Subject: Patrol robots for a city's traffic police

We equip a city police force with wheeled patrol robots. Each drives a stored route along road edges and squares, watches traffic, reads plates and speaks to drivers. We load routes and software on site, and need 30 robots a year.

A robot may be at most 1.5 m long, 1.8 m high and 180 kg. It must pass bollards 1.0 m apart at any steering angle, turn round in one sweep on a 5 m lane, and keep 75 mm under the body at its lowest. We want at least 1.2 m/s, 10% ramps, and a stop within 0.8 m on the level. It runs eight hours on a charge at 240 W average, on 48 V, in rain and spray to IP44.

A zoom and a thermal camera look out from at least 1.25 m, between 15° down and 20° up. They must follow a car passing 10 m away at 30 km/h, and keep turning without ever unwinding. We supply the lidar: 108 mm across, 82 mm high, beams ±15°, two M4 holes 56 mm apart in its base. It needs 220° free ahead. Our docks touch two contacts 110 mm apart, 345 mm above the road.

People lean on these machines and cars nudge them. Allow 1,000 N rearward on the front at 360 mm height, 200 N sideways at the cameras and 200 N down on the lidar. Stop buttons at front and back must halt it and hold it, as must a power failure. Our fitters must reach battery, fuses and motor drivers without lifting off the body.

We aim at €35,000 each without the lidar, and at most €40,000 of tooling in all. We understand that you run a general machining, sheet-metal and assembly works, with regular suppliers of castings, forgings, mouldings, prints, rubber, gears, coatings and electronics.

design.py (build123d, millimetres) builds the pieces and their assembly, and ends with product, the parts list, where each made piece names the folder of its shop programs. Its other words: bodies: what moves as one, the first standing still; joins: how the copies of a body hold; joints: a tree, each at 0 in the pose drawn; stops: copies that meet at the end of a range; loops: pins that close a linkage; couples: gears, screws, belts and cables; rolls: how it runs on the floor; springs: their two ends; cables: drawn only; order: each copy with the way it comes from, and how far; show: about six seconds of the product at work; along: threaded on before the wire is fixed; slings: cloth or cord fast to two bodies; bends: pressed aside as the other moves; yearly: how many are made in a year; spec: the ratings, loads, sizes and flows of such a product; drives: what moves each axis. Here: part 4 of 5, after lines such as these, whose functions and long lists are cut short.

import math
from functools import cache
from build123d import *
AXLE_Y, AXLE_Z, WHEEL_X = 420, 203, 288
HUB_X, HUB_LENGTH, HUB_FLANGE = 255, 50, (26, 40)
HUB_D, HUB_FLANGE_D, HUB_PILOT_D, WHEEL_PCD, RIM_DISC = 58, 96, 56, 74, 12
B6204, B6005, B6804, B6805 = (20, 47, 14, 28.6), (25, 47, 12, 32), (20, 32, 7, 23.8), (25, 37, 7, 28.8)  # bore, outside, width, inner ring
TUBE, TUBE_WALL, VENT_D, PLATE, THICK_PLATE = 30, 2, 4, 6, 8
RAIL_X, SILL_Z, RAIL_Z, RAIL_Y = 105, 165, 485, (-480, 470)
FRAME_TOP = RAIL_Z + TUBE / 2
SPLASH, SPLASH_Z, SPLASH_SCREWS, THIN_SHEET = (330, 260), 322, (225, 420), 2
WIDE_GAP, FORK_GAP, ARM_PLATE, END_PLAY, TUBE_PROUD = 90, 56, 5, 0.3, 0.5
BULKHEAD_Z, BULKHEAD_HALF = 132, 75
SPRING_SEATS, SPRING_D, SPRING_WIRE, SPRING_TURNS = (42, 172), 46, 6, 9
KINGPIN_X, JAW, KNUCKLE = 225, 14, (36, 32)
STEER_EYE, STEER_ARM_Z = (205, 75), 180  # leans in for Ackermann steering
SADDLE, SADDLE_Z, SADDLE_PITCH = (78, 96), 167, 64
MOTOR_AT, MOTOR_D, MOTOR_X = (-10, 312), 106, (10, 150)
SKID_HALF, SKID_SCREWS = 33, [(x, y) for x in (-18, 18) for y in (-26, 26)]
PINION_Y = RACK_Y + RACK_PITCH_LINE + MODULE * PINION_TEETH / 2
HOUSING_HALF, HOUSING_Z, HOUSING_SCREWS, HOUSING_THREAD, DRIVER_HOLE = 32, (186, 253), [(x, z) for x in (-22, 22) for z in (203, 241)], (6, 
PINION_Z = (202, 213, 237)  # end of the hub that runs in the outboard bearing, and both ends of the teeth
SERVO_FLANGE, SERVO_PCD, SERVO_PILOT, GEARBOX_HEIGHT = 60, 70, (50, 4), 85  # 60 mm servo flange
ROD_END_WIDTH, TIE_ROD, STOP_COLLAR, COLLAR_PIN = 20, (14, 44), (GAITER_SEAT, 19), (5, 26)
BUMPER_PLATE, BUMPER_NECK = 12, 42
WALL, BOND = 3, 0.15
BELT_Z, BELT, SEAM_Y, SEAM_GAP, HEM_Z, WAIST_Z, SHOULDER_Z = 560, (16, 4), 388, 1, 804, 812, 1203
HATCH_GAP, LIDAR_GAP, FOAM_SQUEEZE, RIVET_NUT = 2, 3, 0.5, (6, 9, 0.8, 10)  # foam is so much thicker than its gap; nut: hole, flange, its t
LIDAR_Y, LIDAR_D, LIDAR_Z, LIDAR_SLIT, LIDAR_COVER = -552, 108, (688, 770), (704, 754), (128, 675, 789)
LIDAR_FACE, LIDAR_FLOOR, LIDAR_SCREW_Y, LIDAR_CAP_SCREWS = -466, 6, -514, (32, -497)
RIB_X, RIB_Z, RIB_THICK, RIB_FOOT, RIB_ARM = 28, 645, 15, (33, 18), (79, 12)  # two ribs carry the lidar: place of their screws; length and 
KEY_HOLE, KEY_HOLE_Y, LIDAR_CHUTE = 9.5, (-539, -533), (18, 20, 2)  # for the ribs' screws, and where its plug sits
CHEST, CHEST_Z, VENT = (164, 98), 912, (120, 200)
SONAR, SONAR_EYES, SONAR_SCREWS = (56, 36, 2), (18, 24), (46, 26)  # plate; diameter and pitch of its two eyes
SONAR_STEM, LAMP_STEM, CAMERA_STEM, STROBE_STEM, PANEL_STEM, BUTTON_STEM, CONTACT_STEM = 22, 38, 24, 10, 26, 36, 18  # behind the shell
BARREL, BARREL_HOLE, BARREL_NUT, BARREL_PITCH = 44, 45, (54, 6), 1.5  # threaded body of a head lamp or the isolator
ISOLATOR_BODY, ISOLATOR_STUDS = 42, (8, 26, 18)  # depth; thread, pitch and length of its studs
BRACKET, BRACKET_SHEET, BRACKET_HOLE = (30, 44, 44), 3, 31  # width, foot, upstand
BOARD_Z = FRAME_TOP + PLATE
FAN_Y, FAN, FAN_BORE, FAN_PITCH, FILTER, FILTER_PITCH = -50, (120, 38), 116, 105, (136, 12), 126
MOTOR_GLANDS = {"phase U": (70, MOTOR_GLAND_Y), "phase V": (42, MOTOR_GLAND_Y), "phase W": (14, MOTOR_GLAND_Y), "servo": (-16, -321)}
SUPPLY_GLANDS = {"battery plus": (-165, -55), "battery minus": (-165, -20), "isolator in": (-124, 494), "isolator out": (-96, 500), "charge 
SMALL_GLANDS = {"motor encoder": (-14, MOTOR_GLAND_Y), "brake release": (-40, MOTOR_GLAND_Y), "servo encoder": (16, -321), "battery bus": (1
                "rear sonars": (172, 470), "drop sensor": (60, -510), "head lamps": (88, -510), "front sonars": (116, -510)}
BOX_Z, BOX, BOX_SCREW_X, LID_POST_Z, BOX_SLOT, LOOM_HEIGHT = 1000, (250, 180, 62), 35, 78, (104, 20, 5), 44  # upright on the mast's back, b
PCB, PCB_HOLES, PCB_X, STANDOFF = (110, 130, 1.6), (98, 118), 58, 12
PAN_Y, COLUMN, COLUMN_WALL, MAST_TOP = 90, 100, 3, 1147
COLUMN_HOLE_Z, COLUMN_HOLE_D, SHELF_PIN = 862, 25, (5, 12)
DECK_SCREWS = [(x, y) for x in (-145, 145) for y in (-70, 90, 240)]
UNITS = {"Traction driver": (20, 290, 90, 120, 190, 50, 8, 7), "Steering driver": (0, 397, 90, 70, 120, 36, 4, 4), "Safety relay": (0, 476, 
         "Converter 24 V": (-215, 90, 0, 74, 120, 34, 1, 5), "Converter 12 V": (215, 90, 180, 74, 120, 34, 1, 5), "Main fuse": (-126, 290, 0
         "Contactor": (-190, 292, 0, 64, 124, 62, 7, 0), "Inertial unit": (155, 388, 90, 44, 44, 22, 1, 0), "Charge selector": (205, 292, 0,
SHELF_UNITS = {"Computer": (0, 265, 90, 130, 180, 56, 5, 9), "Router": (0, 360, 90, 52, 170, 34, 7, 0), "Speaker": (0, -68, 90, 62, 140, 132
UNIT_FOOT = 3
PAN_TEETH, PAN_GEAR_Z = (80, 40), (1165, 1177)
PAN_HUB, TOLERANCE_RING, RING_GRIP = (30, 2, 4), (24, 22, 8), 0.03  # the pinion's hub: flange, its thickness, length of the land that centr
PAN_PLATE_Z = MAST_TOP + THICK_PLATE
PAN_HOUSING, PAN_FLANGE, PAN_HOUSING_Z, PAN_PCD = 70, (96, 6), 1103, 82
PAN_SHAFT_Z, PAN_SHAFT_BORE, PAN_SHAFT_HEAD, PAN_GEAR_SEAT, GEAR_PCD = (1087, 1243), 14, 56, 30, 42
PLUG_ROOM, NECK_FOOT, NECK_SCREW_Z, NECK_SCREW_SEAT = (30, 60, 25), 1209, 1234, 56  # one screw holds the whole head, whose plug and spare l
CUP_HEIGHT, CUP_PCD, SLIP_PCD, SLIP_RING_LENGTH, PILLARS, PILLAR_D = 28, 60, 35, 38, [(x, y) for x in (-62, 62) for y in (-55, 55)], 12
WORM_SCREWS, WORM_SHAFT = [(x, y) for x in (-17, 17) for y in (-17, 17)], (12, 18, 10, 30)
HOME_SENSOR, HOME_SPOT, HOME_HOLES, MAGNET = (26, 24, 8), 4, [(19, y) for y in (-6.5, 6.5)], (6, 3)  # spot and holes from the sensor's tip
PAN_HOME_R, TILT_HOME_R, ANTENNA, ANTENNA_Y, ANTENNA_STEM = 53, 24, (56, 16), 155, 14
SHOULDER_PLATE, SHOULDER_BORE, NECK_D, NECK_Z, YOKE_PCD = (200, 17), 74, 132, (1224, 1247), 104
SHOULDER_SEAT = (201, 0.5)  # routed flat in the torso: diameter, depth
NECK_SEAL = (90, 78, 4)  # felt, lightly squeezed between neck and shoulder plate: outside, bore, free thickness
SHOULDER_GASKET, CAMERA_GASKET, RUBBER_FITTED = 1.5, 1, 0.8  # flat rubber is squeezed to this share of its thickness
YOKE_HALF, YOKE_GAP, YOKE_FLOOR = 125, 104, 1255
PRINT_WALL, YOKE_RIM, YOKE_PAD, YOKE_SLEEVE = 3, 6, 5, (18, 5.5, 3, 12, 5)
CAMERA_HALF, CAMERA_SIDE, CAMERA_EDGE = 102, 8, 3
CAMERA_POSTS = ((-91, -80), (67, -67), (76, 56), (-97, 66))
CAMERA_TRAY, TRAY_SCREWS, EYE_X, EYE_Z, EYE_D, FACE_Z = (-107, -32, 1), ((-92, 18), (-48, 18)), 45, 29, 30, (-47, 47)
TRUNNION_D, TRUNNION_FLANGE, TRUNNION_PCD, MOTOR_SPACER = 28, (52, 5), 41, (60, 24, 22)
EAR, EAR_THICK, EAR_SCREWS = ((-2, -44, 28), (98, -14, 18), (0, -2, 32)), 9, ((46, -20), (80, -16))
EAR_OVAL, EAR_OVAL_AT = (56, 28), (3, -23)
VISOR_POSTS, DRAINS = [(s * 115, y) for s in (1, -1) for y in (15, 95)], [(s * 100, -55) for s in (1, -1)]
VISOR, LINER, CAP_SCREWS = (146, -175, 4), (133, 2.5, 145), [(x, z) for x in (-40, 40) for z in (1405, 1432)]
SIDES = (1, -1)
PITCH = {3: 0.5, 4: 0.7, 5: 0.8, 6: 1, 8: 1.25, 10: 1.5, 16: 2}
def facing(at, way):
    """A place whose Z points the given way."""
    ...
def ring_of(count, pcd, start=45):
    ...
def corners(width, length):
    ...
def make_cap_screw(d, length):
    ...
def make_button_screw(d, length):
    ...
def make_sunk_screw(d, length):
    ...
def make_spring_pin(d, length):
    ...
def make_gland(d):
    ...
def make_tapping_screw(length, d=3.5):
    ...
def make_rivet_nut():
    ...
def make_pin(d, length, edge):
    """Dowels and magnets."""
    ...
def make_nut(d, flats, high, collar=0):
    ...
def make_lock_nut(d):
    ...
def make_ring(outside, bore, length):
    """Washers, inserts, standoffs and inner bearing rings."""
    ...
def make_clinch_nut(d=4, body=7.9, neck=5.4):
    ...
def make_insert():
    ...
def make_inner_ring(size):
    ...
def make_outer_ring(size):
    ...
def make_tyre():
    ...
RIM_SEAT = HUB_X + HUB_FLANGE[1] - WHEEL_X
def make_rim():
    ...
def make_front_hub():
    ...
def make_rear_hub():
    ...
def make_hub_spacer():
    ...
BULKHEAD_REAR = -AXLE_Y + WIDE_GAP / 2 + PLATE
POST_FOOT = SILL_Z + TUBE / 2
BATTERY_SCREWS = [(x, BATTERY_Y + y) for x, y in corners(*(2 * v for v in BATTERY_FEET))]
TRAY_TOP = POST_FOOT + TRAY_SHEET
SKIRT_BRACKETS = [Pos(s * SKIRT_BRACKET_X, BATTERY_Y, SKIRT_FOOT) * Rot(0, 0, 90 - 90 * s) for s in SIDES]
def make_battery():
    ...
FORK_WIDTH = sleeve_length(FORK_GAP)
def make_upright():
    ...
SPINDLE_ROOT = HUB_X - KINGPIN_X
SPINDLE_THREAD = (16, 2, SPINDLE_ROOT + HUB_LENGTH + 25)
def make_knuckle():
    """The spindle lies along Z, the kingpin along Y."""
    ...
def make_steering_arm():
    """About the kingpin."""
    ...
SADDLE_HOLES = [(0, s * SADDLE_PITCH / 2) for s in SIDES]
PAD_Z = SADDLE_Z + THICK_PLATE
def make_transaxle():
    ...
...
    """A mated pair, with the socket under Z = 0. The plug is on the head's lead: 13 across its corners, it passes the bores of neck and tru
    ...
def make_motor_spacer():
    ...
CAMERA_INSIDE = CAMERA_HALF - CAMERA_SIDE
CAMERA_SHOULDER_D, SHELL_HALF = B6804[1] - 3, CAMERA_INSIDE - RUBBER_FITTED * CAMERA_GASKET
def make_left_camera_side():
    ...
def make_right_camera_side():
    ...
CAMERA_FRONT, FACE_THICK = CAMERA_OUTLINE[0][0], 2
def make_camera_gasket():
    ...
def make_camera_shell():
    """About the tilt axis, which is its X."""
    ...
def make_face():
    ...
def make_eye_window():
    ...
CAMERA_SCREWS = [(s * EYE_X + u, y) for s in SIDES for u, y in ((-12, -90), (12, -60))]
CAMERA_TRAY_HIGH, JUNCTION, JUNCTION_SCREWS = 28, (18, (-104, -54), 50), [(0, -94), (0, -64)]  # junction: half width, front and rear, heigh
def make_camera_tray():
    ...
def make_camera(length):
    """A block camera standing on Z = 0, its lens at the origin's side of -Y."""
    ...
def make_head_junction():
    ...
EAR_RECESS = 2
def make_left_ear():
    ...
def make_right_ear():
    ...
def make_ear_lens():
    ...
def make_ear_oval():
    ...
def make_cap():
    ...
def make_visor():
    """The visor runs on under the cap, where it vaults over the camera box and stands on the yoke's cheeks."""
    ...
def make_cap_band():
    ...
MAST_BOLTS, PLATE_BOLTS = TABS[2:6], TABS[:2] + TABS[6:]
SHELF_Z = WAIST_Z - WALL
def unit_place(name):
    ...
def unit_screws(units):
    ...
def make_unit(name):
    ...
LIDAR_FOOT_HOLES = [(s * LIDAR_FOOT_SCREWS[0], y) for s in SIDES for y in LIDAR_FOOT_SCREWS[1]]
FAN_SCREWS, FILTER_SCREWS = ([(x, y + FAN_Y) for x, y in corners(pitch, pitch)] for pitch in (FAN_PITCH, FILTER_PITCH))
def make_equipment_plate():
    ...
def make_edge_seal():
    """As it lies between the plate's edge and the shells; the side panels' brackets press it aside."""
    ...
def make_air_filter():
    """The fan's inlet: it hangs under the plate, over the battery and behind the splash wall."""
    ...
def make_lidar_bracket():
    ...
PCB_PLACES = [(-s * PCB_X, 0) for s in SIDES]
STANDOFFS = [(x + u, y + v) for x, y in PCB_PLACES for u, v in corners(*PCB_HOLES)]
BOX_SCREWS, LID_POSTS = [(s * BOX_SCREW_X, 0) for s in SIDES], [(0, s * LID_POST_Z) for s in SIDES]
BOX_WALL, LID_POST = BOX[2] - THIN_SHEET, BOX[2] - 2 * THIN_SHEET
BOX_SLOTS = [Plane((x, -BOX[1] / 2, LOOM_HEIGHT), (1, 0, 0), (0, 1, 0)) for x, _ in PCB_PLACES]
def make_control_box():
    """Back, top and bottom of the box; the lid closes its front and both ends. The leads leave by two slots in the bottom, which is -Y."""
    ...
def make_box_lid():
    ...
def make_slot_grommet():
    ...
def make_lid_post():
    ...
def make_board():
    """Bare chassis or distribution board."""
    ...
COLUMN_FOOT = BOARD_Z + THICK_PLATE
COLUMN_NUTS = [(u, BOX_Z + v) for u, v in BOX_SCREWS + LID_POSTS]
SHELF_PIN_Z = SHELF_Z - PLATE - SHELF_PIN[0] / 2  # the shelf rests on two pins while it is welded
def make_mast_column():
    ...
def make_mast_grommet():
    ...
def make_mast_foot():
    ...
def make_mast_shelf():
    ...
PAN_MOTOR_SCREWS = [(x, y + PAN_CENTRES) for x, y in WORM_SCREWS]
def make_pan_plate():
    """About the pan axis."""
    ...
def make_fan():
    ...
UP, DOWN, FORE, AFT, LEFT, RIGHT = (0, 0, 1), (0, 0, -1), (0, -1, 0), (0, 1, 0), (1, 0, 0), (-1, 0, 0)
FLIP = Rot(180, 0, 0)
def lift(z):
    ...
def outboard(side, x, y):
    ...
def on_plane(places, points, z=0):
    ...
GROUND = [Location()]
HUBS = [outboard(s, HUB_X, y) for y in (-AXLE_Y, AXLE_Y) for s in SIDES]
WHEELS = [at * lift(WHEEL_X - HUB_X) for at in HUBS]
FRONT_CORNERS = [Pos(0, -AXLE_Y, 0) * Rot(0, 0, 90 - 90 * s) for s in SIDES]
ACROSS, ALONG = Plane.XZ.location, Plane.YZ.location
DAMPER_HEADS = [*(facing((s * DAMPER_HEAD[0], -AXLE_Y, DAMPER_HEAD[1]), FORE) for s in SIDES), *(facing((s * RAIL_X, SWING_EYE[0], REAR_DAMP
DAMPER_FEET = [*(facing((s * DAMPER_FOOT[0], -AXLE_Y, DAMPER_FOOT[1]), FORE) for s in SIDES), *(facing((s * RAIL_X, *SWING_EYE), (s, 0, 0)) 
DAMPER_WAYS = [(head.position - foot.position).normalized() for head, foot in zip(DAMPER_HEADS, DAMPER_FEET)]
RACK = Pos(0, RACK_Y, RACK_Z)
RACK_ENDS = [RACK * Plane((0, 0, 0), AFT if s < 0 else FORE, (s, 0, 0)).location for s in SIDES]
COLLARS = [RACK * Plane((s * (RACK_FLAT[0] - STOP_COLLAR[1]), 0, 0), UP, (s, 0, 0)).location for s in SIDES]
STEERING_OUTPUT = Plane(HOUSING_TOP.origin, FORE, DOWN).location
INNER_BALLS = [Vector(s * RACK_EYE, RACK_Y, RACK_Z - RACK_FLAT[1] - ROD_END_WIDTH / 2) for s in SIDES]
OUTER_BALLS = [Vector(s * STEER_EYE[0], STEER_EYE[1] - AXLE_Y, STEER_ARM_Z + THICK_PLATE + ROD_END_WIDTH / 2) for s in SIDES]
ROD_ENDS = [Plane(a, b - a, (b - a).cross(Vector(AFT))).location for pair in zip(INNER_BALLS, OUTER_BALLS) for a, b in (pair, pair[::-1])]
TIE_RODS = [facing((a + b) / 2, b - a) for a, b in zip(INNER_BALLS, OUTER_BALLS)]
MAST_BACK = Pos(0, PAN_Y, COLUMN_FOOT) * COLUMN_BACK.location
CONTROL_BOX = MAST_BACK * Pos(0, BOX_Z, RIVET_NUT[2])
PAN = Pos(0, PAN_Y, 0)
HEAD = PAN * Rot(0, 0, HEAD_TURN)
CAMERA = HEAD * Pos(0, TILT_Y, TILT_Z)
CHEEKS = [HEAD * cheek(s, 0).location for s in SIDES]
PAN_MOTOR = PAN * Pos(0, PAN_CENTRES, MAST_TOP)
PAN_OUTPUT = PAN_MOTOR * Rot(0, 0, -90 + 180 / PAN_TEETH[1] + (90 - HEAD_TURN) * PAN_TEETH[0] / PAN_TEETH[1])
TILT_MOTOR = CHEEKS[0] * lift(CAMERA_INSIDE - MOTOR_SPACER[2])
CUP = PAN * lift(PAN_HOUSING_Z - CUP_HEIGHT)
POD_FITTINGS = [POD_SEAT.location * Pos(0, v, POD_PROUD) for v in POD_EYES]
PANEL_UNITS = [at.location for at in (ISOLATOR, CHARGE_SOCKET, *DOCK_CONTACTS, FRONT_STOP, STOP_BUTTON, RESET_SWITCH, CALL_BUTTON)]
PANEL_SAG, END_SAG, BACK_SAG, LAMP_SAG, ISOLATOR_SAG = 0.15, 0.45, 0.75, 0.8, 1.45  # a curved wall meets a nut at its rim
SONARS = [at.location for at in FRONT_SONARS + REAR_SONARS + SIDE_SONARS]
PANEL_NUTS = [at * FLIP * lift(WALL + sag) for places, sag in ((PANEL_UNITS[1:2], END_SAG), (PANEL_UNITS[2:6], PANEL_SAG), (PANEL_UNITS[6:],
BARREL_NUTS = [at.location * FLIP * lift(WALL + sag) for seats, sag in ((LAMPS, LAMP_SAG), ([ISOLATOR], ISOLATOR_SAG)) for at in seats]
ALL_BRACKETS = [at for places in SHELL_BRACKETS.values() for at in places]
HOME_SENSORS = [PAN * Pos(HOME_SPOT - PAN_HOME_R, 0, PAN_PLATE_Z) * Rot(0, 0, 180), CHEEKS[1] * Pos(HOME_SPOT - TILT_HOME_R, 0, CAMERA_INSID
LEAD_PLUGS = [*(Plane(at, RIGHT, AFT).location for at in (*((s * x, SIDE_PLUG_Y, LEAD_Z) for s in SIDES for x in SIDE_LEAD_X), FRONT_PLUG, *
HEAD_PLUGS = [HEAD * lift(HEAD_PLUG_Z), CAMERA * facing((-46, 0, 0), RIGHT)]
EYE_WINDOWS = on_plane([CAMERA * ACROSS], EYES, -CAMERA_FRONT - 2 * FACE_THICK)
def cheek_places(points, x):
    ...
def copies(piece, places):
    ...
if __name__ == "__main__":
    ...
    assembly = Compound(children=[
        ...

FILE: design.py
        *copies(make_lock_nut(8), [at * FLIP * lift(z) for places, z in ((DAMPER_HEADS[:2], WIDE_GAP / 2 + PLATE), (DAMPER_HEADS[2:], TUBE / 2 + PLATE), (DAMPER_FEET, FORK_GAP / 2 + ARM_PLATE)) for at in places]),  # Damper nut
        *copies(make_upright(), [at * ACROSS * lift(-FORK_WIDTH / 2) for at in FRONT_CORNERS]),  # Upright
        *copies(make_knuckle(), [outboard(s, KINGPIN_X, -AXLE_Y) for s in SIDES]),  # Knuckle
        *copies(make_steering_arm(), [Pos(s * KINGPIN_X, -AXLE_Y, STEER_ARM_Z + THICK_PLATE * (s < 0)) * Rot(0, 90 - 90 * s, 0) for s in SIDES]),  # Steering arm
        *copies(make_front_hub(), HUBS[:2]),  # Front hub
        *copies(make_inner_ring(B6204), [at * lift(z) for at in HUBS[:2] for z in (0, HUB_LENGTH - B6204[2])]),  # Hub bearing inner ring
        *copies(make_outer_ring(B6204), [at * lift(z) for at in HUBS[:2] for z in (0, HUB_LENGTH - B6204[2])]),  # Hub bearing outer ring
        *copies(make_hub_spacer(), [at * lift(B6204[2]) for at in HUBS[:2]]),  # Hub spacer
        *copies(make_ring(30, 17, 3), [at * lift(HUB_LENGTH) for at in HUBS[:2]]),  # Spindle washer
        *copies(make_lock_nut(16), [at * lift(HUB_LENGTH + 3) for at in HUBS[:2]]),  # Spindle nut
        Location() * make_rack_housing(),  # Rack housing-1
        *copies(make_rack_bush(), [at * lift(HOUSING_HALF) for at in RACK_ENDS]),  # Rack bush
        *copies(make_gaiter(), [at * lift(HOUSING_HALF) for at in RACK_ENDS]),  # Gaiter
        Pos(0, PINION_Y, PINION_Z[0]) * make_inner_ring(B6805),  # Pinion bearing inner ring-1
        Pos(0, PINION_Y, PINION_Z[0]) * make_outer_ring(B6805),  # Pinion bearing outer ring-1
        RACK * make_rack(),  # Rack-1
        *copies(make_stop_collar(), COLLARS),  # Stop collar
        *copies(make_spring_pin(*COLLAR_PIN), on_plane([RACK], RACK_PINS, -COLLAR_PIN[1] / 2)),  # Collar pin
        HOUSING_TOP.location * make_steering_gearbox(),  # Steering gearbox-1
        HOUSING_TOP.location * lift(GEARBOX_HEIGHT) * Rot(0, 0, 45) * make_steering_servo(),  # Steering servo-1
        STEERING_OUTPUT * make_gearbox_output(),  # Gearbox output-1
        STEERING_OUTPUT * lift(HOUSING_Z[1] - PINION_Z[2]) * make_steering_pinion(),  # Steering pinion-1
        STEERING_OUTPUT * lift(HOUSING_Z[1] - PINION_Z[0]) * make_ring(20, 5.3, 1.5),  # Steering pinion washer-1
        STEERING_OUTPUT * lift(HOUSING_Z[1] - PINION_Z[0] + 1.5) * make_cap_screw(5, 25),  # Steering pinion screw-1
        *copies(make_cap_screw(5, 16), on_plane([HOUSING_TOP.location], ring_of(4, SERVO_PCD), 6)),  # Gearbox screw
        *copies(make_cap_screw(6, 16), [facing((x, BULKHEAD_REAR - PLATE, z), FORE) for x, z in HOUSING_SCREWS]),  # Rack housing screw
        *copies(make_rod_end(), ROD_ENDS),  # Rod end
        *copies(make_rod_end_ball(), [Pos(at.position) for at in ROD_ENDS]),  # Rod end ball
        *copies(make_tie_rod(), [at * lift(-TIE_ROD[1] / 2) for at in TIE_RODS]),  # Tie rod
        *copies(make_nut(8, 13, 4), [at * turn * lift(TIE_ROD[1] / 2) for at in TIE_RODS for turn in (FLIP, Rot())]),  # Tie rod nut
        *copies(make_cap_screw(8, 35), [Pos(p) * FLIP * lift(ROD_END_WIDTH / 2) for p in INNER_BALLS]),  # Rack end screw
        *copies(make_cap_screw(8, 40), [Pos(p) * lift(ROD_END_WIDTH / 2) for p in OUTER_BALLS]),  # Steering arm bolt
        *copies(make_lock_nut(8), [Pos(p) * FLIP * lift(ROD_END_WIDTH / 2 + THICK_PLATE) for p in OUTER_BALLS]),  # Steering arm nut
        Pos(0, AXLE_Y, AXLE_Z) * make_transaxle(),  # Transaxle-1
        ALONG * Pos(AXLE_Y + MOTOR_AT[0], MOTOR_AT[1], MOTOR_X[0]) * make_traction_motor(),  # Traction motor-1
        *copies(make_half_shaft(), HUBS[2:]),  # Half shaft
        *copies(make_cap_screw(10, 25), on_plane([Pos(s * RAIL_X, AXLE_Y, SADDLE_Z) * FLIP for s in SIDES], SADDLE_HOLES)),  # Saddle screw
        *copies(make_rear_hub(), HUBS[2:]),  # Rear hub
        *copies(make_ring(40, 10.5, 4), [at * lift(HUB_LENGTH) for at in HUBS[2:]]),  # Shaft end washer
        *copies(make_cap_screw(10, 25), [at * lift(HUB_LENGTH + 4) for at in HUBS[2:]]),  # Shaft end screw
        *copies(make_rim(), WHEELS),  # Rim
        *copies(make_tyre(), WHEELS),  # Tyre
        *copies(make_cap_screw(8, 25), on_plane(WHEELS, ring_of(4, WHEEL_PCD), RIM_SEAT + RIM_DISC)),  # Wheel screw
        Location() * make_bumper_hoop(),  # Bumper hoop-1
        *copies(make_tube_plug(), [facing(BUMPER_POINTS[k], AFT) for k in (0, -1)]),  # Tube plug
        Pos(0, BARS[0][0].Y, BARS[0][0].Z) * make_upper_bar(),  # Upper bar-1
        Pos(0, BARS[1][0].Y, BARS[1][0].Z) * make_middle_bar(),  # Middle bar-1
        Pos(0, BARS[2][0].Y, BARS[2][0].Z) * make_lower_bar(),  # Lower bar-1
        lift(BULKHEAD_Z - BUMPER_PLATE) * make_bumper_plate(),  # Bumper plate-1
        *copies(make_sunk_screw(8, 20), on_plane([Pos(0, -AXLE_Y, BULKHEAD_Z - BUMPER_PLATE) * FLIP], SKID_SCREWS)),  # Bumper screw
        Location() * make_battery(),  # Battery-1
        *copies(make_cap_screw(6, 16), on_plane(GROUND, BATTERY_SCREWS, TRAY_TOP + 3)),  # Battery screw
        *copies(make_lock_nut(6), [at * FLIP for at in on_plane(GROUND, BATTERY_SCREWS, POST_FOOT)]),  # Battery nut
        lift(FRAME_TOP) * make_equipment_plate(),  # Equipment plate-1
        Location() * make_edge_seal(),  # Edge seal-1
        *copies(make_gland(16), on_plane(GROUND, MOTOR_GLANDS.values(), BOARD_Z)),  # Motor lead gland
        *copies(make_gland(16), on_plane(GROUND, SUPPLY_GLANDS.values(), BOARD_Z)),  # Supply lead gland
        *copies(make_gland(12), on_plane(GROUND, SMALL_GLANDS.values(), BOARD_Z)),  # Small gland
        Pos(0, FAN_Y, FRAME_TOP) * FLIP * make_air_filter(),  # Air filter-1
        *copies(make_cap_screw(4, 20), [at * FLIP for at in on_plane(GROUND, FILTER_SCREWS, FRAME_TOP - FILTER[1])]),  # Filter screw
        *copies(make_lead_plug(), LEAD_PLUGS),  # Lead plug
        *copies(make_plug_clip(), LEAD_PLUGS),  # Plug clip
        *copies(make_head_plug(), HEAD_PLUGS),  # Head plug
        *copies(make_cap_screw(8, 25), on_plane(GROUND, PLATE_BOLTS, BOARD_Z)),  # Plate bolt
        *copies(make_cap_screw(8, 35), on_plane(GROUND, MAST_BOLTS, COLUMN_FOOT)),  # Mast bolt
        *copies(make_lock_nut(8), [at * FLIP for at in on_plane(GROUND, PLATE_BOLTS + MAST_BOLTS, FRAME_TOP - PLATE)]),  # Tab nut
        lift(BOARD_Z) * make_mast_foot(),  # Mast foot-1
        PAN * lift(COLUMN_FOOT) * make_mast_column(),  # Mast column-1
        MAST_BACK * Pos(0, COLUMN_HOLE_Z) * make_mast_grommet(),  # Mast grommet-1
        *copies(make_pin(*SHELF_PIN, 0.5), [facing((s * (COLUMN - SHELF_PIN[1]) / 2, PAN_Y, SHELF_PIN_Z), (s, 0, 0)) for s in SIDES]),  # Shelf pin
        *copies(make_rivet_nut(), on_plane([MAST_BACK], COLUMN_NUTS) + [at.location * lift(NUT_SAG) for at in HATCH_NUTS + BAY_NUTS]),  # Rivet nut
        lift(SHELF_Z - PLATE) * make_mast_shelf(),  # Mast shelf-1
        PAN * lift(MAST_TOP) * make_pan_plate(),  # Pan plate-1
        unit_place("Traction driver") * make_unit("Traction driver"),  # Traction driver-1
        unit_place("Steering driver") * make_unit("Steering driver"),  # Steering driver-1
        unit_place("Safety relay") * make_unit("Safety relay"),  # Safety relay-1
        unit_place("Converter 24 V") * make_unit("Converter 24 V"),  # Converter 24 V-1
        unit_place("Converter 12 V") * make_unit("Converter 12 V"),  # Converter 12 V-1
        unit_place("Main fuse") * make_unit("Main fuse"),  # Main fuse-1
        unit_place("Contactor") * make_unit("Contactor"),  # Contactor-1
        unit_place("Inertial unit") * make_unit("Inertial unit"),  # Inertial unit-1
        unit_place("Charge selector") * make_unit("Charge selector"),  # Charge selector-1
        unit_place("Computer") * make_unit("Computer"),  # Computer-1
        unit_place("Router") * make_unit("Router"),  # Router-1
        unit_place("Speaker") * make_unit("Speaker"),  # Speaker-1
        *copies(make_cap_screw(4, 10), on_plane(GROUND, unit_screws(UNITS), BOARD_Z + UNIT_FOOT) + on_plane(GROUND, unit_screws(SHELF_UNITS), SHELF_Z + UNIT_FOOT)),  # Unit screw
        Pos(0, FAN_Y, BOARD_Z) * make_fan(),  # Fan-1
        *copies(make_cap_screw(4, 45), on_plane(GROUND, FAN_SCREWS, BOARD_Z + FAN[1])),  # Fan screw
        CONTROL_BOX * make_control_box(),  # Control box-1
        *copies(make_ring(4.2, 3, STANDOFF), on_plane([CONTROL_BOX], STANDOFFS)),  # Standoff
        *copies(make_slot_grommet(), [CONTROL_BOX * at.location for at in BOX_SLOTS]),  # Slot grommet
        *copies(make_lid_post(), on_plane([CONTROL_BOX], LID_POSTS, THIN_SHEET)),  # Lid post
        *copies(make_cap_screw(4, 8), on_plane([CONTROL_BOX], BOX_SCREWS, THIN_SHEET)),  # Box screw
        CONTROL_BOX * Pos(*PCB_PLACES[0], STANDOFF) * make_board(),  # Chassis board-1
        CONTROL_BOX * Pos(*PCB_PLACES[1], STANDOFF) * make_board(),  # Distribution board-1
        *copies(make_button_screw(3, 6), on_plane([CONTROL_BOX], STANDOFFS, STANDOFF + PCB[2])),  # Board screw
        CONTROL_BOX * make_box_lid(),  # Box lid-1
        *copies(make_button_screw(4, 8), on_plane([CONTROL_BOX], LID_POSTS, BOX[2])),  # Lid screw
        Location() * make_lidar_bracket(),  # Lidar bracket-1
        *copies(make_cap_screw(6, 12), on_plane(GROUND, LIDAR_FOOT_HOLES, BOARD_Z + PLATE)),  # Lidar bracket screw
        PAN * lift(PAN_HOUSING_Z) * make_pan_housing(),  # Pan housing-1
        *copies(make_inner_ring(B6005), [PAN * lift(z) for z in PAN_BEARING_Z]),  # Pan bearing inner ring
        *copies(make_outer_ring(B6005), [PAN * lift(z) for z in PAN_BEARING_Z]),  # Pan bearing outer ring
        PAN * lift(PAN_HOUSING_Z + B6005[2]) * make_pan_spacer(),  # Pan spacer-1
        HEAD * lift(PAN_SHAFT_Z[0]) * make_pan_shaft(),  # Pan shaft-1
        HEAD * lift(PAN_GEAR_Z[0]) * make_pan_gear(),  # Pan gear-1
        *copies(make_sunk_screw(4, 20), on_plane([HEAD * lift(PAN_GEAR_Z[0]) * FLIP], ring_of(4, GEAR_PCD, 0))),  # Pan gear screw
        HEAD * lift(PAN_HOUSING_Z) * FLIP * make_nut(24, 36, 12),  # Pan nut-1
        CUP * make_slip_ring_cup(),  # Slip ring cup-1
        *copies(make_cap_screw(4, 35), on_plane([CUP * FLIP], ring_of(3, CUP_PCD, 0))),  # Cup screw
        CUP * make_slip_ring(),  # Slip ring-1
        CUP * make_slip_ring_rotor(),  # Slip ring rotor-1
        CUP * lift(ROTOR_SLEEVE_Z) * make_rotor_sleeve(),  # Rotor sleeve-1
        *copies(make_cap_screw(3, 8), on_plane([CUP * FLIP], ring_of(3, SLIP_PCD, 60), 2.5)),  # Slip ring screw

        *copies(make_sunk_screw(5, 16), on_plane([PAN], ring_of(4, PAN_PCD), PAN_PLATE_Z + PAN_FLANGE[1])),  # Pan housing screw
        *copies(make_worm_gearmotor(), [PAN_MOTOR, TILT_MOTOR * Rot(0, 0, 180)]),  # Worm gearmotor
        *copies(make_worm_output(), [PAN_OUTPUT, TILT_MOTOR]),  # Worm output
        *copies(make_sunk_screw(4, 16), on_plane([PAN], PAN_MOTOR_SCREWS, PAN_PLATE_Z)),  # Pan motor screw
        PAN_OUTPUT * lift(WORM_SHAFT[1] - PAN_HUB[1]) * make_pan_pinion_hub(),  # Pan pinion hub-1
        PAN_OUTPUT * lift(WORM_SHAFT[1] + PAN_HUB[2]) * make_ring(TOLERANCE_RING[0] + RING_GRIP, TOLERANCE_RING[1] - RING_GRIP, TOLERANCE_RING[2]),  # Tolerance ring-1
        PAN_OUTPUT * lift(WORM_SHAFT[1]) * make_pan_pinion(),  # Pan pinion-1
        PAN_OUTPUT * lift(WORM_SHAFT[3]) * make_ring(16, 4.3, 1.5),  # Pan pinion washer-1
        PAN_OUTPUT * lift(WORM_SHAFT[3] + 1.5) * make_cap_screw(4, 10),  # Pan pinion screw-1
        *copies(make_pillar(), on_plane([PAN], PILLARS, PAN_PLATE_Z)),  # Pillar
        *copies(make_cap_screw(5, 16), on_plane([PAN * lift(MAST_TOP) * FLIP], PILLARS)),  # Pillar screw
        *copies(make_home_sensor(), HOME_SENSORS),  # Home sensor
        *copies(make_sunk_screw(4, 16), [at * FLIP for at in on_plane(HOME_SENSORS, HOME_HOLES, -THICK_PLATE)]),  # Home sensor screw
        *copies(make_pin(*MAGNET, 0.2), [HEAD * Pos(-PAN_HOME_R, 0, PAN_GEAR_Z[0]), CHEEKS[1] * Pos(-TILT_HOME_R, 0, YOKE_GAP)]),  # Home magnet
        PAN * Pos(0, ANTENNA_Y, PAN_PLATE_Z) * make_antenna(),  # Antenna-1
        PAN * Pos(0, ANTENNA_Y, MAST_TOP) * FLIP * make_nut(12, 17, 5),  # Antenna nut-1
        Location() * make_nose(),  # Nose-1
        Location() * make_tail(),  # Tail-1
        Location() * make_left_side(),  # Left side-1
        Location() * make_right_side(),  # Right side-1
        *copies(make_shell_bracket(), ALL_BRACKETS),  # Shell bracket
        *copies(make_cap_screw(5, 10), [at * (Pos(-BRACKET_HOLE, 0, 0) * FLIP if at in SKIRT_BRACKETS + ARCH_BRACKETS else Pos(-BRACKET_HOLE, 0, BRACKET_SHEET)) for at in ALL_BRACKETS]),  # Shell screw
        *copies(make_arch_plug(), [at.location for at in ARCH_SEATS]),  # Arch plug
        *copies(make_seam_strip(), [at.location for at in SEAMS]),  # Seam strip
        Location() * make_lamp_panel(),  # Lamp panel-1
        *copies(make_fitting(52, 2.5, LAMP_STEM, 42, BARREL), [at.location * lift(LAMP_SEAT) for at in LAMPS]),  # Head lamp
        Location() * make_nose_wedge(),  # Nose wedge-1
        *copies(make_tapping_screw(13), [at.location * FLIP * lift(WALL) for at in WEDGE_SEATS]),  # Wedge screw
        WEDGE_FACE.location * make_drop_sensor(),  # Drop sensor-1
        *copies(make_sonar(), SONARS),  # Sonar
        *copies(make_tapping_screw(9.5, 2.9), on_plane(SONARS, corners(*SONAR_SCREWS), SONAR[2])),  # Sonar screw
        *copies(make_strobe(), [at.location for at in STROBES[:2]]),  # Blue strobe
        *copies(make_strobe(), [at.location for at in STROBES[2:]]),  # Red strobe
        *copies(make_nut(12, 17, 5), [at.location * FLIP * lift(WALL + 0.05) for at in STROBES]),  # Strobe nut
        PANEL_UNITS[0] * make_isolator(),  # Isolator-1
        PANEL_UNITS[1] * make_fitting(40, 8, PANEL_STEM, 28),  # Charge socket-1
        *copies(make_fitting(36, 5, CONTACT_STEM), [at * lift(PANEL_SAG) for at in PANEL_UNITS[2:4]]),  # Dock contact
        PANEL_UNITS[4] * lift(PANEL_SAG) * make_mushroom(44, 20),  # Front stop button-1
        PANEL_UNITS[5] * make_mushroom(40, 28),  # Stop button-1
        PANEL_UNITS[6] * make_key_switch(),  # Reset switch-1
        PANEL_UNITS[7] * make_fitting(30, 3, BUTTON_STEM, 20),  # Call button-1
        *copies(make_nut(22, 28, 5), PANEL_NUTS),  # Panel nut
        *copies(make_ring(BARREL_NUT[0], BARREL, BARREL_NUT[1]), BARREL_NUTS),  # Barrel nut
        Location() * make_deck(),  # Deck-1
        *copies(make_button_screw(5, 10), on_plane(GROUND, DECK_SCREWS, WAIST_Z)),  # Deck screw
        Location() * make_belt_strip(),  # Belt strip-1
        *copies(make_tapping_screw(9.5, 2.9), [at.location * lift(BELT[1]) for at in BELT_SCREWS]),  # Belt screw
        Location() * make_lidar_housing(),  # Lidar housing-1
        *copies(make_lidar_rib(), [ALONG * lift(x - RIB_THICK / 2) for x, _ in RIB_POINTS]),  # Lidar rib
        Location() * make_lidar_seal(),  # Lidar seal-1
        Location() * make_lidar(),  # Lidar-1
        *copies(make_cap_screw(4, 25), [at * FLIP for at in on_plane(GROUND, LIDAR_SCREW_POINTS, RIB_TOP - RIB_ARM[1])]),  # Lidar screw
        Location() * make_lidar_cap(),  # Lidar cap-1
        *copies(make_tapping_screw(16), on_plane(GROUND, LIDAR_CAP_POINTS, LIDAR_SLIT[1] + 6)),  # Lidar cap screw
        *copies(make_cap_screw(5, 40), [at * FLIP for at in on_plane([RIB_PLANE.location], RIB_POINTS, -RIB_FOOT[0])]),  # Lidar housing screw
        *copies(make_key_hole_plug(), on_plane([RIB_PLANE.location], RIB_POINTS, KEY_HOLE_Y[0] - LIDAR_FACE)),  # Key hole plug
        Location() * make_torso(),  # Torso-1
        Location() * make_hatch(),  # Hatch-1
        Location() * make_hatch_seal(),  # Hatch seal-1
        Location() * make_bay_hatch(),  # Bay hatch-1
        Location() * make_bay_seal(),  # Bay seal-1
        *copies(make_button_screw(4, 12), [at.location * lift(HATCH_SEAT) for at in HATCH_NUTS + BAY_NUTS]),  # Hatch screw
        Location() * make_chest_panel(),  # Chest panel-1
        Location() * make_vent_cover(),  # Vent cover-1
        CHEST_SEAT.location * lift(CHEST_PROUD - GRILLE_THICK) * make_cloth(CHEST),  # Chest cloth-1
        VENT_SEAT.location * lift(VENT_PROUD - LOUVRE_DEPTH) * make_cloth(VENT),  # Vent cloth-1
        Location() * make_chest_pod(),  # Chest pod-1
        *copies(make_fitting(27, 1.5, CAMERA_STEM, 16), [POD_FITTINGS[0], *(at.location for at in SIDE_CAMERAS)]),  # Fisheye camera
        POD_FITTINGS[1] * make_fitting(36, 1.5, CAMERA_STEM, 26),  # Chest lamp-1
        Location() * make_left_patch(),  # Left patch-1
        Location() * make_right_patch(),  # Right patch-1
        PAN * lift(SHOULDER_Z - SHOULDER_SEAT[1]) * make_shoulder_gasket(),  # Shoulder gasket-1
        PAN * lift(SHOULDER_FOOT) * make_shoulder_plate(),  # Shoulder plate-1
        *copies(make_ring(*SEALING_WASHER), on_plane([PAN], PILLARS, SHOULDER_FOOT + SHOULDER_SCREW_SEAT)),  # Sealing washer
        *copies(make_button_screw(5, 16), on_plane([PAN], PILLARS, SHOULDER_FOOT + SHOULDER_SCREW_SEAT + SEALING_WASHER[2])),  # Shoulder screw
        HEAD * lift(NECK_FOOT) * make_neck(),  # Neck-1
        HEAD * facing((0, NECK_SCREW_SEAT, NECK_SCREW_Z), AFT) * make_cap_screw(8, 40),  # Neck screw-1
        HEAD * lift(NECK_Z[0]) * FLIP * make_ring(*NECK_SEAL),  # Neck seal-1
        HEAD * make_yoke(),  # Yoke-1
        *copies(make_yoke_sleeve(), on_plane([HEAD], ring_of(4, YOKE_PCD), YOKE_FLOOR - YOKE_SLEEVE[2])),  # Yoke sleeve
        *copies(make_sunk_screw(5, 16), on_plane([HEAD], ring_of(4, YOKE_PCD), YOKE_FLOOR)),  # Yoke screw
        *copies(make_insert(), cheek_places(ring_of(3, TRUNNION_PCD, 90), YOKE_HALF - 1 - TRUNNION_FLANGE[1])),  # Yoke insert
        CHEEKS[0] * lift(TRUNNION_X) * make_trunnion(),  # Trunnion-1
        CHEEKS[1] * lift(TRUNNION_X) * make_cable_trunnion(),  # Cable trunnion-1
        *copies(make_grommet(), [CHEEKS[1] * lift(TRUNNION_X), HEAD * lift(PAN_SHAFT_Z[1]), LIDAR_PORT.location]),  # Grommet
        *copies(make_sunk_screw(4, 12), cheek_places(ring_of(3, TRUNNION_PCD, 90), YOKE_HALF - 1)),  # Trunnion screw
        *copies(make_inner_ring(B6804), [at * lift(CAMERA_HALF - B6804[2]) for at in CHEEKS]),  # Tilt bearing inner ring
        *copies(make_outer_ring(B6804), [at * lift(CAMERA_HALF - B6804[2]) for at in CHEEKS]),  # Tilt bearing outer ring
        CHEEKS[0] * lift(CAMERA_INSIDE) * make_left_camera_side(),  # Left camera side-1
        CHEEKS[1] * lift(CAMERA_INSIDE) * make_right_camera_side(),  # Right camera side-1
        TILT_MOTOR * make_motor_spacer(),  # Motor spacer-1
        *copies(make_sunk_screw(4, 40), on_plane(CHEEKS[:1], WORM_SCREWS, CAMERA_HALF)),  # Tilt motor screw
        CAMERA * make_camera_tray(),  # Camera tray-1
        *copies(make_clinch_nut(), [at * FLIP for at in cheek_places(TRAY_SCREWS, CAMERA_INSIDE - BRACKET_SHEET)]),  # Tray nut
        *copies(make_sunk_screw(4, 16), cheek_places(TRAY_SCREWS, CAMERA_HALF)),  # Tray screw
        CAMERA * Pos(-EYE_X, 0, CAMERA_TRAY[2] + BRACKET_SHEET) * make_camera(92),  # Zoom camera-1
        CAMERA * Pos(EYE_X, 0, CAMERA_TRAY[2] + BRACKET_SHEET) * make_camera(56),  # Thermal camera-1
        CAMERA * lift(CAMERA_TRAY[2] + BRACKET_SHEET) * make_head_junction(),  # Head junction-1
        *copies(make_cap_screw(3, 8), [at * FLIP for at in on_plane([CAMERA], CAMERA_SCREWS + JUNCTION_SCREWS, CAMERA_TRAY[2])]),  # Camera screw
        CAMERA * make_camera_shell(),  # Camera shell-1
        *copies(make_camera_gasket(), [CAMERA * ALONG * lift(x) for x in (SHELL_HALF, -SHELL_HALF - CAMERA_GASKET)]),  # Camera gasket
        *copies(make_insert(), cheek_places(CAMERA_POSTS, SHELL_HALF)),  # Camera insert
        *copies(make_sunk_screw(4, 16), cheek_places(CAMERA_POSTS, CAMERA_HALF)),  # Camera side screw
        EYE_WINDOWS[1] * make_eye_window(),  # Zoom window-1
        EYE_WINDOWS[0] * make_eye_window(),  # Thermal window-1
        CAMERA * ACROSS * lift(-CAMERA_FRONT - FACE_THICK) * make_face(),  # Face-1
        CHEEKS[0] * lift(YOKE_HALF) * make_left_ear(),  # Left ear-1
        CHEEKS[1] * lift(YOKE_HALF) * make_right_ear(),  # Right ear-1
        *copies(make_tapping_screw(13), cheek_places(EAR_SCREWS, YOKE_HALF + 3)),  # Ear screw
        *copies(make_ear_lens(), [CHEEKS[0] * lift(x) for x in (YOKE_HALF + EAR_THICK - EAR_RECESS, -YOKE_HALF - EAR_THICK)]),  # Ear lens
        *copies(make_ear_oval(), cheek_places([EAR_OVAL_AT], YOKE_HALF + EAR_THICK)),  # Ear oval
        HEAD * make_cap(),  # Cap-1
        HEAD * make_visor(),  # Visor-1
        *copies(make_insert(), on_plane([HEAD], VISOR_POSTS, YOKE_TOP)),  # Visor insert
        *copies(make_button_screw(4, 12), on_plane([HEAD], VISOR_POSTS, YOKE_TOP + VISOR[2])),  # Visor screw
        HEAD * make_cap_band(),  # Cap band-1
        *copies(make_insert(), on_plane([HEAD * YOKE_REAR.location], CAP_SCREWS, -YOKE_PAD)),  # Cap insert
        *copies(make_button_screw(4, 12), on_plane([HEAD * YOKE_REAR.location], CAP_SCREWS)),  # Cap screw
    ])


# ======== Product

def nth(name, *numbers):
    return [f"{name}-{n}" for n in numbers]


def run_of(name, first, last):
    return nth(name, *range(first, last + 1))


def one(*names):
    return [f"{name}-1" for name in names]


def thread(d, start, end, male=False, pitch=None):
    return {"male": male, "d": d, "pitch": pitch or PITCH[d], "from": list(start), "to": list(end)}


def tapped(d, points, z0, z1):
    return [thread(d, (x, y, z0), (x, y, z1)) for x, y in points]


def made(material, finish, *names, **more):
    return {name: {"folder": name.lower().replace(" ", "_"), "material": material, "finish": finish, **more} for name in names}


def standard(label, *names):
    return {name: {"bought": label} for name in names}


def bought(label, finish, material, grams, **more):
    return {"bought": label, "finish": finish, "material": material, "grams": grams, **more}


STEEL, ALUMINIUM, SHEET_ALUMINIUM, NYLON = "mild steel S235", "aluminium 6061-T6", "aluminium 5052-H32", "PA12"
BLACK, WHITE, YELLOW, ZINC, BARE = "black paint", "white paint", "#dfeb5e paint", "zinc steel", "aluminium"
COIL_OVER = "coil-over shock absorber, 214 between bushed 16 mm eyes, 30 stroke, 24 N/mm with preload collar, bump stop and gas reservoir"
WHEEL = "wheel 16 x 6.50-8, turf tyre on a cast rim, 4 x 74"
TRANSAXLE = "transaxle 32:1 with differential, brushless motor 48 V 1 kW IP65, encoder and 8 N m spring brake, whose key release has a switch with two opening contacts"
STEERING_SERVO = "servo motor 48 V 200 W IP65, with absolute encoder and 50:1 planetary gearbox"
WORM_MOTOR = "closed-loop CAN stepper NEMA 17, 24 V 1.5 A, with home input and 40:1 worm gearbox"
SLIP_RING = "capsule slip ring 22 mm, 12 ways of 2 A, with Ethernet"
ROD_END = "rod end M8 male with high-misalignment ball"


def stem(length, d=22, pitch=1):
    return [thread(d, (0, 0, 0), (0, 0, -length), True, pitch)]


PIECES = {
    **made(STEEL, BLACK, "Cross tube", "Sill", "Front post", "Rear post", "Rail", "Tie", "Brace", "Spine", "Front bulkhead", "Rear bulkhead", "Skid plate", "Pivot lug", "Outer pivot lug", "Damper lug", "Tab", "Battery tray",
           "Outer damper lug", "Sleeve", "Saddle", "Cross link", "Upper bar", "Middle bar", "Lower bar", "Bumper plate", "Lidar bracket"),
    **made("structural steel S355", BLACK, "Lower arm plate", "Lower arm front plate", "Upper arm plate", "Upper arm front plate", "Arm web", "Swing plate", "Outer swing plate", "Knuckle", "Steering arm", "Bumper hoop"),
    **made("case-hardening steel 16MnCr5", "blackened steel", "Steering pinion"),
    **made("steel C45", "blackened steel", "Rear hub", "Hub spacer", "Pan spacer", "Pan shaft", "Trunnion", "Cable trunnion", "Rack", "Pan pinion", "Pan pinion hub"),
    **made("stainless steel 303", "stainless steel", "Long pivot tube", "Short pivot tube", "Kingpin tube", "Front damper tube", "Rear damper tube", "Lower damper tube", "Stop collar", "Tie rod"),
    **made("phosphor bronze", "bronze", "Rack bush"),
    **made("aluminium 7075-T6", "black anodised aluminium", "Upright"),
    **made(ALUMINIUM, BARE, "Long spacer", "Short spacer", "Front hub", "Rack housing", "Equipment plate", "Mast foot", "Mast column", "Mast shelf", "Pan plate", "Pan housing", "Slip ring cup", "Pillar", "Motor spacer", "Yoke sleeve", "Lidar rib"),
    **made(ALUMINIUM, "black anodised aluminium", "Shoulder plate", "Neck", "Left camera side", "Right camera side"),
    **made(SHEET_ALUMINIUM, BARE, "Control box", "Box lid", "Shell bracket", "Camera tray"),
    **made(SHEET_ALUMINIUM, WHITE, "Splash wall"),
    **made("acetal (POM)", "white plastic", "Pan gear"),
    **made("ABS", WHITE, "Nose", "Tail", "Left side", "Right side", "Deck"),
    **made("ABS", YELLOW, "Torso"),
    **made(NYLON, WHITE, "Nose wedge", "Lidar housing", "Lidar cap", "Left patch", "Right patch", "Yoke", "Cap", "Bay hatch"),
    **made(NYLON, BLACK, "Lamp panel", "Chest panel", "Vent cover", "Chest pod", "Camera shell", "Visor", "Left ear", "Right ear"),
    **made(NYLON, "#2a4fa8 paint", "Cap band"),
    **made(NYLON, YELLOW, "Hatch"),
    **made("rubber EPDM", "black rubber", "Shoulder gasket", "Camera gasket"),
    **made("acrylic", "black plastic", "Face"),
    **made("acrylic", "#dceff0 plastic", "Ear lens", "Ear oval"),
    **made("FR4", "green", "Chassis board", "Distribution board"),
    **standard("TAPPING 2.9x9.5", "Belt screw", "Sonar screw"), **standard("TAPPING 3.5x9.5", "Splash screw"), **standard("TAPPING 3.5x13", "Wedge screw", "Ear screw"), **standard("TAPPING 3.5x16", "Lidar cap screw"),
    **standard("ISO4762 M10x120", "Inner pivot bolt"), **standard("ISO4762 M10x100", "Kingpin bolt"), **standard("ISO4762 M10x80", "Outer pivot bolt"),
    **standard("ISO4762 M10x25", "Saddle screw", "Shaft end screw"), **standard("ISO4762 M8x120", "Front damper bolt"), **standard("ISO4762 M8x80", "Lower damper bolt"),
    **standard("ISO4762 M8x55", "Rear damper bolt"), **standard("ISO4762 M8x40", "Steering arm bolt", "Neck screw"), **standard("ISO4762 M8x35", "Rack end screw", "Mast bolt"),
    **standard("ISO4762 M8x25", "Wheel screw", "Plate bolt"), **standard("ISO4762 M6x16", "Battery screw", "Rack housing screw"),
    **standard("ISO4762 M5x40", "Lidar housing screw"), **standard("ISO4762 M6x12", "Lidar bracket screw"), **standard("ISO4762 M5x16", "Gearbox screw", "Pillar screw"),
    **standard("ISO4762 M5x25", "Steering pinion screw"), **standard("ISO4762 M5x10", "Shell screw"), **standard("ISO4762 M4x45", "Fan screw"), **standard("ISO4762 M4x35", "Cup screw"),
    **standard("ISO4762 M4x20", "Filter screw"), **standard("ISO4762 M4x25", "Lidar screw"), **standard("ISO4762 M4x10", "Unit screw", "Pan pinion screw"), **standard("ISO4762 M4x8", "Box screw"),
    **standard("ISO4762 M3x8", "Slip ring screw", "Camera screw"), **standard("GLAND M16", "Motor lead gland", "Supply lead gland"), **standard("GLAND M12", "Small gland"),
    **standard("ISO7380 M5x16", "Shoulder screw"), **standard("ISO7380 M5x10", "Deck screw"), **standard("ISO7380 M4x12", "Cap screw", "Visor screw", "Hatch screw"),
    **standard("ISO7380 M4x8", "Lid screw"), **standard("ISO7380 M3x6", "Board screw"),
    **standard("ISO10642 M8x20", "Bumper screw"), **standard("ISO10642 M5x16", "Pan housing screw", "Yoke screw"), **standard("ISO10642 M4x40", "Tilt motor screw"), **standard("ISO10642 M4x20", "Pan gear screw"),
    **standard("ISO10642 M4x16", "Pan motor screw", "Tray screw", "Camera side screw", "Home sensor screw"), **standard("ISO10642 M4x12", "Trunnion screw"),
    **standard("ISO7040 M16", "Spindle nut"), **standard("ISO7040 M10", "Pivot nut"), **standard("ISO7040 M8", "Damper nut", "Steering arm nut", "Tab nut"), **standard("ISO7040 M6", "Battery nut"),
    **standard("ISO4035 M8", "Tie rod nut"), **standard("ISO7089 M16", "Spindle washer"), **standard("STANDOFF M3x12", "Standoff"),
    **standard("CLINCH M4", "Tray nut"), **standard("STANDOFF M5x8", "Skirt standoff"), **standard("INSERT M4x8", "Yoke insert", "Camera insert", "Cap insert", "Visor insert"),
    **standard("BEARING 6204", "Hub bearing inner ring", "Hub bearing outer ring"), **standard("BEARING 6005", "Pan bearing inner ring", "Pan bearing outer ring"),
    **standard("BEARING 6804", "Tilt bearing inner ring", "Tilt bearing outer ring"), **standard("BEARING 6805", "Pinion bearing inner ring", "Pinion bearing outer ring"),
    **standard("ISO2338 5x12", "Shelf pin"), **standard("MAGNET 6x3", "Home magnet"),
    "Rivet nut": bought("blind rivet nut M4, for a 3 mm wall", "stainless steel", "stainless steel", 2, threads=[thread(4, (0, 0, RIVET_NUT[2]), (0, 0, -RIVET_NUT[3]))]),
    "Lid post": bought("hexagon spacer M4 x 58, male and female", "brass", "brass", 20, threads=[thread(4, (0, 0, 0), (0, 0, -8), True), thread(4, (0, 0, LID_POST), (0, 0, LID_POST - 10))]),
    "Sealing washer": bought("bonded sealing washer 5.2 x 10 x 1", ZINC, "steel", 0.5),
    "Antenna nut": bought("panel nut M12 x 1", "brass", "brass", 5, threads=[thread(12, (0, 0, 0), (0, 0, 5), pitch=1)]),
    "Pan nut": bought("thin prevailing-torque nut M24 x 1.5", ZINC, "steel", 55, threads=[thread(24, (0, 0, 0), (0, 0, 12), pitch=PAN_THREAD[1])]),
    "Panel nut": bought("panel nut M22 x 1", "black plastic", "PA6", 3, threads=[thread(22, (0, 0, 0), (0, 0, 5), pitch=1)]),
    "Barrel nut": bought("ring nut M44 x 1.5", "black plastic", "PA6", 6, threads=[thread(BARREL, (0, 0, 0), (0, 0, BARREL_NUT[1]), pitch=BARREL_PITCH)]),
    "Strobe nut": bought("panel nut M12 x 1", "black plastic", "PA6", 1, threads=[thread(12, (0, 0, 0), (0, 0, 5), pitch=1)]),
    "Collar pin": bought("slotted spring pin ISO 8752 5 x 26", "blackened steel", "spring steel", 3),
    "Steering pinion washer": bought("wide washer 5.3 x 20 x 1.5", ZINC, "steel", 3),
    "Pan pinion washer": bought("wide washer 4.3 x 16 x 1.5", ZINC, "steel", 2),
    "Tolerance ring": bought("tolerance ring 22 x 24 x 8, slipping at 3.2 to 4.6 N m", "stainless steel", "spring steel", 2),
    "Shaft end washer": bought("shaft end washer 10.5 x 40 x 4", ZINC, "steel", 36),
    "Tube plug": bought("push-in plug for 25 x 2 tube", "black rubber", "TPE", 3),
    "Arch plug": bought("blanking grommet for a 14 mm hole", "black rubber", "rubber EPDM", 1),
    "Key hole plug": bought("blanking plug for a 9.5 mm hole", "grey rubber", "rubber EPDM", 0.5),
    "Grommet": bought("slit membrane cable bush for a 14 mm hole", "black rubber", "rubber EPDM", 1),
    "Slot grommet": bought("edge strip for 2 mm sheet, by the metre", "black rubber", "rubber EPDM", 3),
    "Edge seal": bought("self-adhesive EPDM sponge strip, by the metre", "black foam", "foam", 40),
    "Seam strip": bought("self-adhesive EPDM strip 24 x 2, by the metre", "black rubber", "rubber EPDM", 3),
    "Hatch seal": bought("self-adhesive EPDM sponge tape 9 x 3, by the metre", "black foam", "foam", 5),
    "Bay seal": bought("self-adhesive white EPDM sponge tape 9 x 3, by the metre", "white foam", "foam", 5),
    "Lidar seal": bought("self-adhesive EPDM sponge sheet 4.5 thick", "black foam", "foam", 5),
    "Gaiter": bought("bellows gaiter of rubber-coated fabric, with a clamp band on each cuff", "black fabric", "fabric", 20),
    "Air filter": bought("splash-proof inlet filter for a 120 mm fan, with a G3 mat behind a clip-on grille", "black plastic", "PA6", 90),
    "Lead plug": bought("sealed M12 plug with its socket, moulded on their leads", "black plastic", "PA6", 24),
    "Plug clip": bought("self-adhesive cable clip, 13 mm", "black plastic", "PA6", 1),
    "Head plug": bought("wire-to-wire crimp plug with its socket, 2 x 5 ways of 2 A at 2 mm pitch", "black plastic", "PA6", 2),
    "Mast grommet": bought("open grommet for a 25 mm hole in a 3 mm wall", "black rubber", "rubber EPDM", 3),
    "Rotor sleeve": bought("rubber coupling bush for a 14 mm bore and an 8 mm shaft", "black rubber", "rubber EPDM", 1),
    "Neck seal": bought("self-adhesive felt sealing ring 78 x 90 x 4, SAE F-5", "black felt", "felt", 3),
    "Chest cloth": bought("water-repellent speaker cloth, self-adhesive", "black fabric", "fabric", 3),
    "Vent cloth": bought("water-repellent vent mesh, 0.3 openings, half open, self-adhesive", "black fabric", "fabric", 4),
    "Zoom window": bought("coated glass window 30 x 2", "clear", "glass", 4),
    "Thermal window": bought("germanium window 30 x 2", "dark grey plastic", "glass", 8),
    "Pivot bush": bought("flanged polymer plain bush 14 x 16 x 12", "dark grey plastic", "PA6-GF30", 1),
    "Damper body": bought(COIL_OVER, "#1450d2 paint", "aluminium", 330),
    "Damper rod": bought(COIL_OVER, "#1c3c9c paint", "steel", 190),
    "Coil spring": bought(COIL_OVER, BLACK, "spring steel", 250),
    "Bump stop": bought(COIL_OVER, "black rubber", "rubber", 12),
    "Rod end": bought(ROD_END, ZINC, "steel", 42, threads=[thread(8, (ROD_END_SHANK[0], 0, 0), (ROD_END_SHANK[1], 0, 0), True)]),
    "Rod end ball": bought(ROD_END, "chrome", "steel", 20),
    "Steering gearbox": bought(STEERING_SERVO, BARE, "steel", 1050),
    "Steering servo": bought(STEERING_SERVO, BLACK, "steel", 950),
    "Gearbox output": bought(STEERING_SERVO, "steel", "steel", 130, threads=tapped(5, [(0, 0)], GEARBOX_SHAFT, GEARBOX_SHAFT - 13)),
    "Transaxle": bought(TRANSAXLE, BLACK, "aluminium", 7500, threads=tapped(10, [(s * RAIL_X, y) for s in SIDES for _, y in SADDLE_HOLES], PAD_Z - AXLE_Z, PAD_Z - AXLE_Z + 22)),
    "Traction motor": bought(TRANSAXLE, BLACK, "steel", 5600),
    "Half shaft": bought(TRANSAXLE, "steel", "steel", 1200, threads=tapped(10, [(0, 0)], HUB_LENGTH - 1, HUB_LENGTH - 27)),
    "Rim": bought(WHEEL, BARE, "aluminium", 1900, inside=BLACK),
    "Tyre": bought(WHEEL, "black rubber", "rubber", 3300),
    "Battery": bought("lithium iron phosphate battery 48 V 50 Ah in a sealed IP67 case, with protection board, thermistor, and a charge port that is dead until it sees the charger", "dark grey paint", "steel", 24000),
    "Traction driver": bought("brushless motor driver 48 V 60 A peak, CAN, with brake output", BARE, "aluminium", 1300),
    "Steering driver": bought("servo driver 48 V 20 A peak, CAN", BLACK, "aluminium", 380),
    "Safety relay": bought("two-channel safety relay 24 V, with monitored manual reset, feedback loop and three closing contacts of 6 A", "yellow plastic", "PA6", 280),
    "Converter 24 V": bought("DC converter 48 V to 24 V 10 A", BARE, "aluminium", 450),
    "Converter 12 V": bought("DC converter 48 V to 12 V 8 A", BARE, "aluminium", 450),
    "Main fuse": bought("fuse holder with 60 A 80 V fuse", "black plastic", "PA6", 140),
    "Contactor": bought("contactor 48 V 100 A, 24 V coil, with mirror contact, precharge and a terminal block with 25 A and 10 A branch fuses", "black plastic", "PA6", 520),
    "Inertial unit": bought("inertial unit 12 V, CAN", "orange paint", "aluminium", 70),
    "Charge selector": bought("charge input selector 58 V 20 A: two inputs, each with a 25 A fuse and an ideal diode", BARE, "aluminium", 320),
    "Computer": bought("passively cooled computer with graphics processor 24 V 60 W", BLACK, "aluminium", 1600),
    "Router": bought("4G and Wi-Fi router with GNSS receiver and a powering Ethernet switch 12 V 15 W", BLACK, "aluminium", 380),
    "Antenna": bought("4G, Wi-Fi and GNSS puck antenna, for a 12 mm hole", "black plastic", "ABS", 70, threads=stem(ANTENNA_STEM, 12)),
    "Speaker": bought("amplified speaker with microphone 24 V 20 W", "black plastic", "ABS", 800),
    "Fan": bought("fan 120 x 38 with finger guards, 12 V 6 W, 50 L/s free and 75 Pa shut", "black plastic", "PBT-GF30", 300),
    "Slip ring": bought(SLIP_RING, "black plastic", "PC", 35),
    "Slip ring rotor": bought(SLIP_RING, "black plastic", "PC", 8),
    "Worm gearmotor": bought(WORM_MOTOR, BLACK, "aluminium", 620, threads=tapped(4, WORM_SCREWS, 0, -12)),
    "Worm output": bought(WORM_MOTOR, "steel", "steel", 40, threads=tapped(4, [(0, 0)], WORM_SHAFT[3] - 0.3, WORM_SHAFT[3] - 10.7)),
    "Home sensor": bought("Hall switch 24 V", "black plastic", "PBT-GF30", 8, threads=tapped(4, HOME_HOLES, 0, HOME_SENSOR[2])),
    "Head lamp": bought("flush LED spot lamp 12 V 5 W, 52 mm, for a 45 mm hole", "dark grey plastic", "aluminium", 110, threads=stem(LAMP_STEM, BARREL, BARREL_PITCH)),
    "Chest lamp": bought("LED fill lamp 12 V 3 W, 36 mm", "clear", "PC", 25, threads=stem(CAMERA_STEM)),
    "Drop sensor": bought("laser drop sensor 12 V 1 W", "black plastic", "PC", 35),
    "Sonar": bought("ultrasonic sensor 12 V, 2 m, with sender and receiver, potted, with a gasketed flange for a 45 x 22 cut-out", "white plastic", "PBT-GF30", 32),
    "Blue strobe": bought("LED strobe lamp, blue, 12 V 3 W", "#3c96e6 plastic", "PC", 35, threads=stem(STROBE_STEM, 12)),
    "Red strobe": bought("LED strobe lamp, red, 12 V 3 W", "#d8281e plastic", "PC", 35, threads=stem(STROBE_STEM, 12)),
    "Isolator": bought("battery isolator switch 48 V 100 A, with two M8 studs, for a 45 mm hole", "red plastic", "PA6", 160, threads=stem(ISOLATOR_BODY, BARREL, BARREL_PITCH)),
    "Charge socket": bought("charge socket 58 V 20 A with cap", "black plastic", "PA6", 45, threads=stem(PANEL_STEM)),
    "Dock contact": bought("insulated charging contact 58 V 20 A", "brass", "brass", 50, threads=stem(CONTACT_STEM)),
    "Call button": bought("flush push button 22 mm, one closing contact", "stainless steel", "stainless steel", 45, threads=stem(BUTTON_STEM)),
    "Reset switch": bought("key switch 22 mm with spring return, one closing contact", "black plastic", "PA6", 45, threads=stem(BUTTON_STEM)),

    "Front stop button": bought("latching mushroom stop button 22 mm, yellow, two opening contacts", "yellow plastic", "PA6", 55, threads=stem(BUTTON_STEM)),
    "Stop button": bought("emergency stop button 22 mm, two opening contacts", "red plastic", "PA6", 55, threads=stem(BUTTON_STEM)),
    "Lidar": bought("16-line lidar 24 V 9 W, with a fixed lead and M12 plug", "#10285a plastic", "aluminium", 870, threads=tapped(4, LIDAR_SCREW_POINTS, LIDAR_Z[0], LIDAR_Z[0] + 8)),
    "Fisheye camera": bought("fisheye network camera, powered over Ethernet, 48 V 2 W, for a 22 mm hole", "dark grey plastic", "aluminium", 25, threads=stem(CAMERA_STEM)),
    "Zoom camera": bought("30 x zoom block camera 24 V 5 W", "dark grey plastic", "aluminium", 280, threads=tapped(3, [(x - EYE_X, y) for x, y in CAMERA_SCREWS[:2]], 0, 7)),
    "Thermal camera": bought("thermal camera module 24 V 2 W", "dark grey plastic", "aluminium", 150, threads=tapped(3, [(x - EYE_X, y) for x, y in CAMERA_SCREWS[:2]], 0, 7)),
    "Head junction": bought("three-port Ethernet switch with power and CAN terminals 24 V 1 W", "dark grey plastic", "aluminium", 70, threads=tapped(3, JUNCTION_SCREWS, 0, 7)),
    "Belt strip": bought("EPDM rubbing strip 16 x 4, by the metre", "black rubber", "rubber EPDM", 245),
}
PIECES["Knuckle"]["threads"] = [thread(SPINDLE_THREAD[0], (0, 0, SPINDLE_THREAD[2]), (0, 0, SPINDLE_ROOT + HUB_LENGTH), True)]

HANDS = ("left", "right")
BODIES, JOINTS, LOOPS, SPRINGS = {"frame": []}, [], [], []


def joint(name, kind, on, moves, at, axis, **more):
    JOINTS.append({"name": name, "type": kind, "on": on, "moves": moves, "at": list(at), "axis": list(axis), **more})


def coil_over(n, corner, arm, eye):
    head, foot, way = DAMPER_HEADS[n - 1].position, DAMPER_FEET[n - 1].position, DAMPER_WAYS[n - 1]
    body, rod = f"{corner} damper", f"{corner} damper rod"
    BODIES.update({body: nth("Damper body", n), rod: [f"Damper rod-{n}", f"Bump stop-{n}"]})
    joint(f"{corner} damper eye", "hinge", "frame", body, head, eye)
    joint(f"{corner} damper stroke", "slide", body, rod, head, way)
    LOOPS.append({"between": [rod, arm], "at": list(foot), "axis": list(eye)})
    SPRINGS.append({"copy": f"Coil spring-{n}", "from": [rod, list(head - way * SPRING_SEATS[1])], "to": [body, list(head - way * SPRING_SEATS[0])]})


def pair(name, n):
    return nth(name, 2 * n - 1, 2 * n)


def arm_plates(level, n):
    return [f"{level} arm plate-{n}", f"{level} arm front plate-{n}"]


def swing_plates(n):
    return [f"Swing plate-{n}", f"Outer swing plate-{n}"]


def wheel(n):
    return [f"Rim-{n}", f"Tyre-{n}", *run_of("Wheel screw", 4 * n - 3, 4 * n)]


ARM_TRAVEL, SWING_TRAVEL, STEERING_TRAVEL = 12, 5.3, 125
BODIES["pinion"] = one("Gearbox output", "Steering pinion", "Steering pinion washer", "Steering pinion screw", "Pinion bearing inner ring")
BODIES["rack"] = ["Rack-1", *pair("Stop collar", 1), *pair("Collar pin", 1), *pair("Rack end screw", 1), *nth("Rod end ball", 1, 3)]
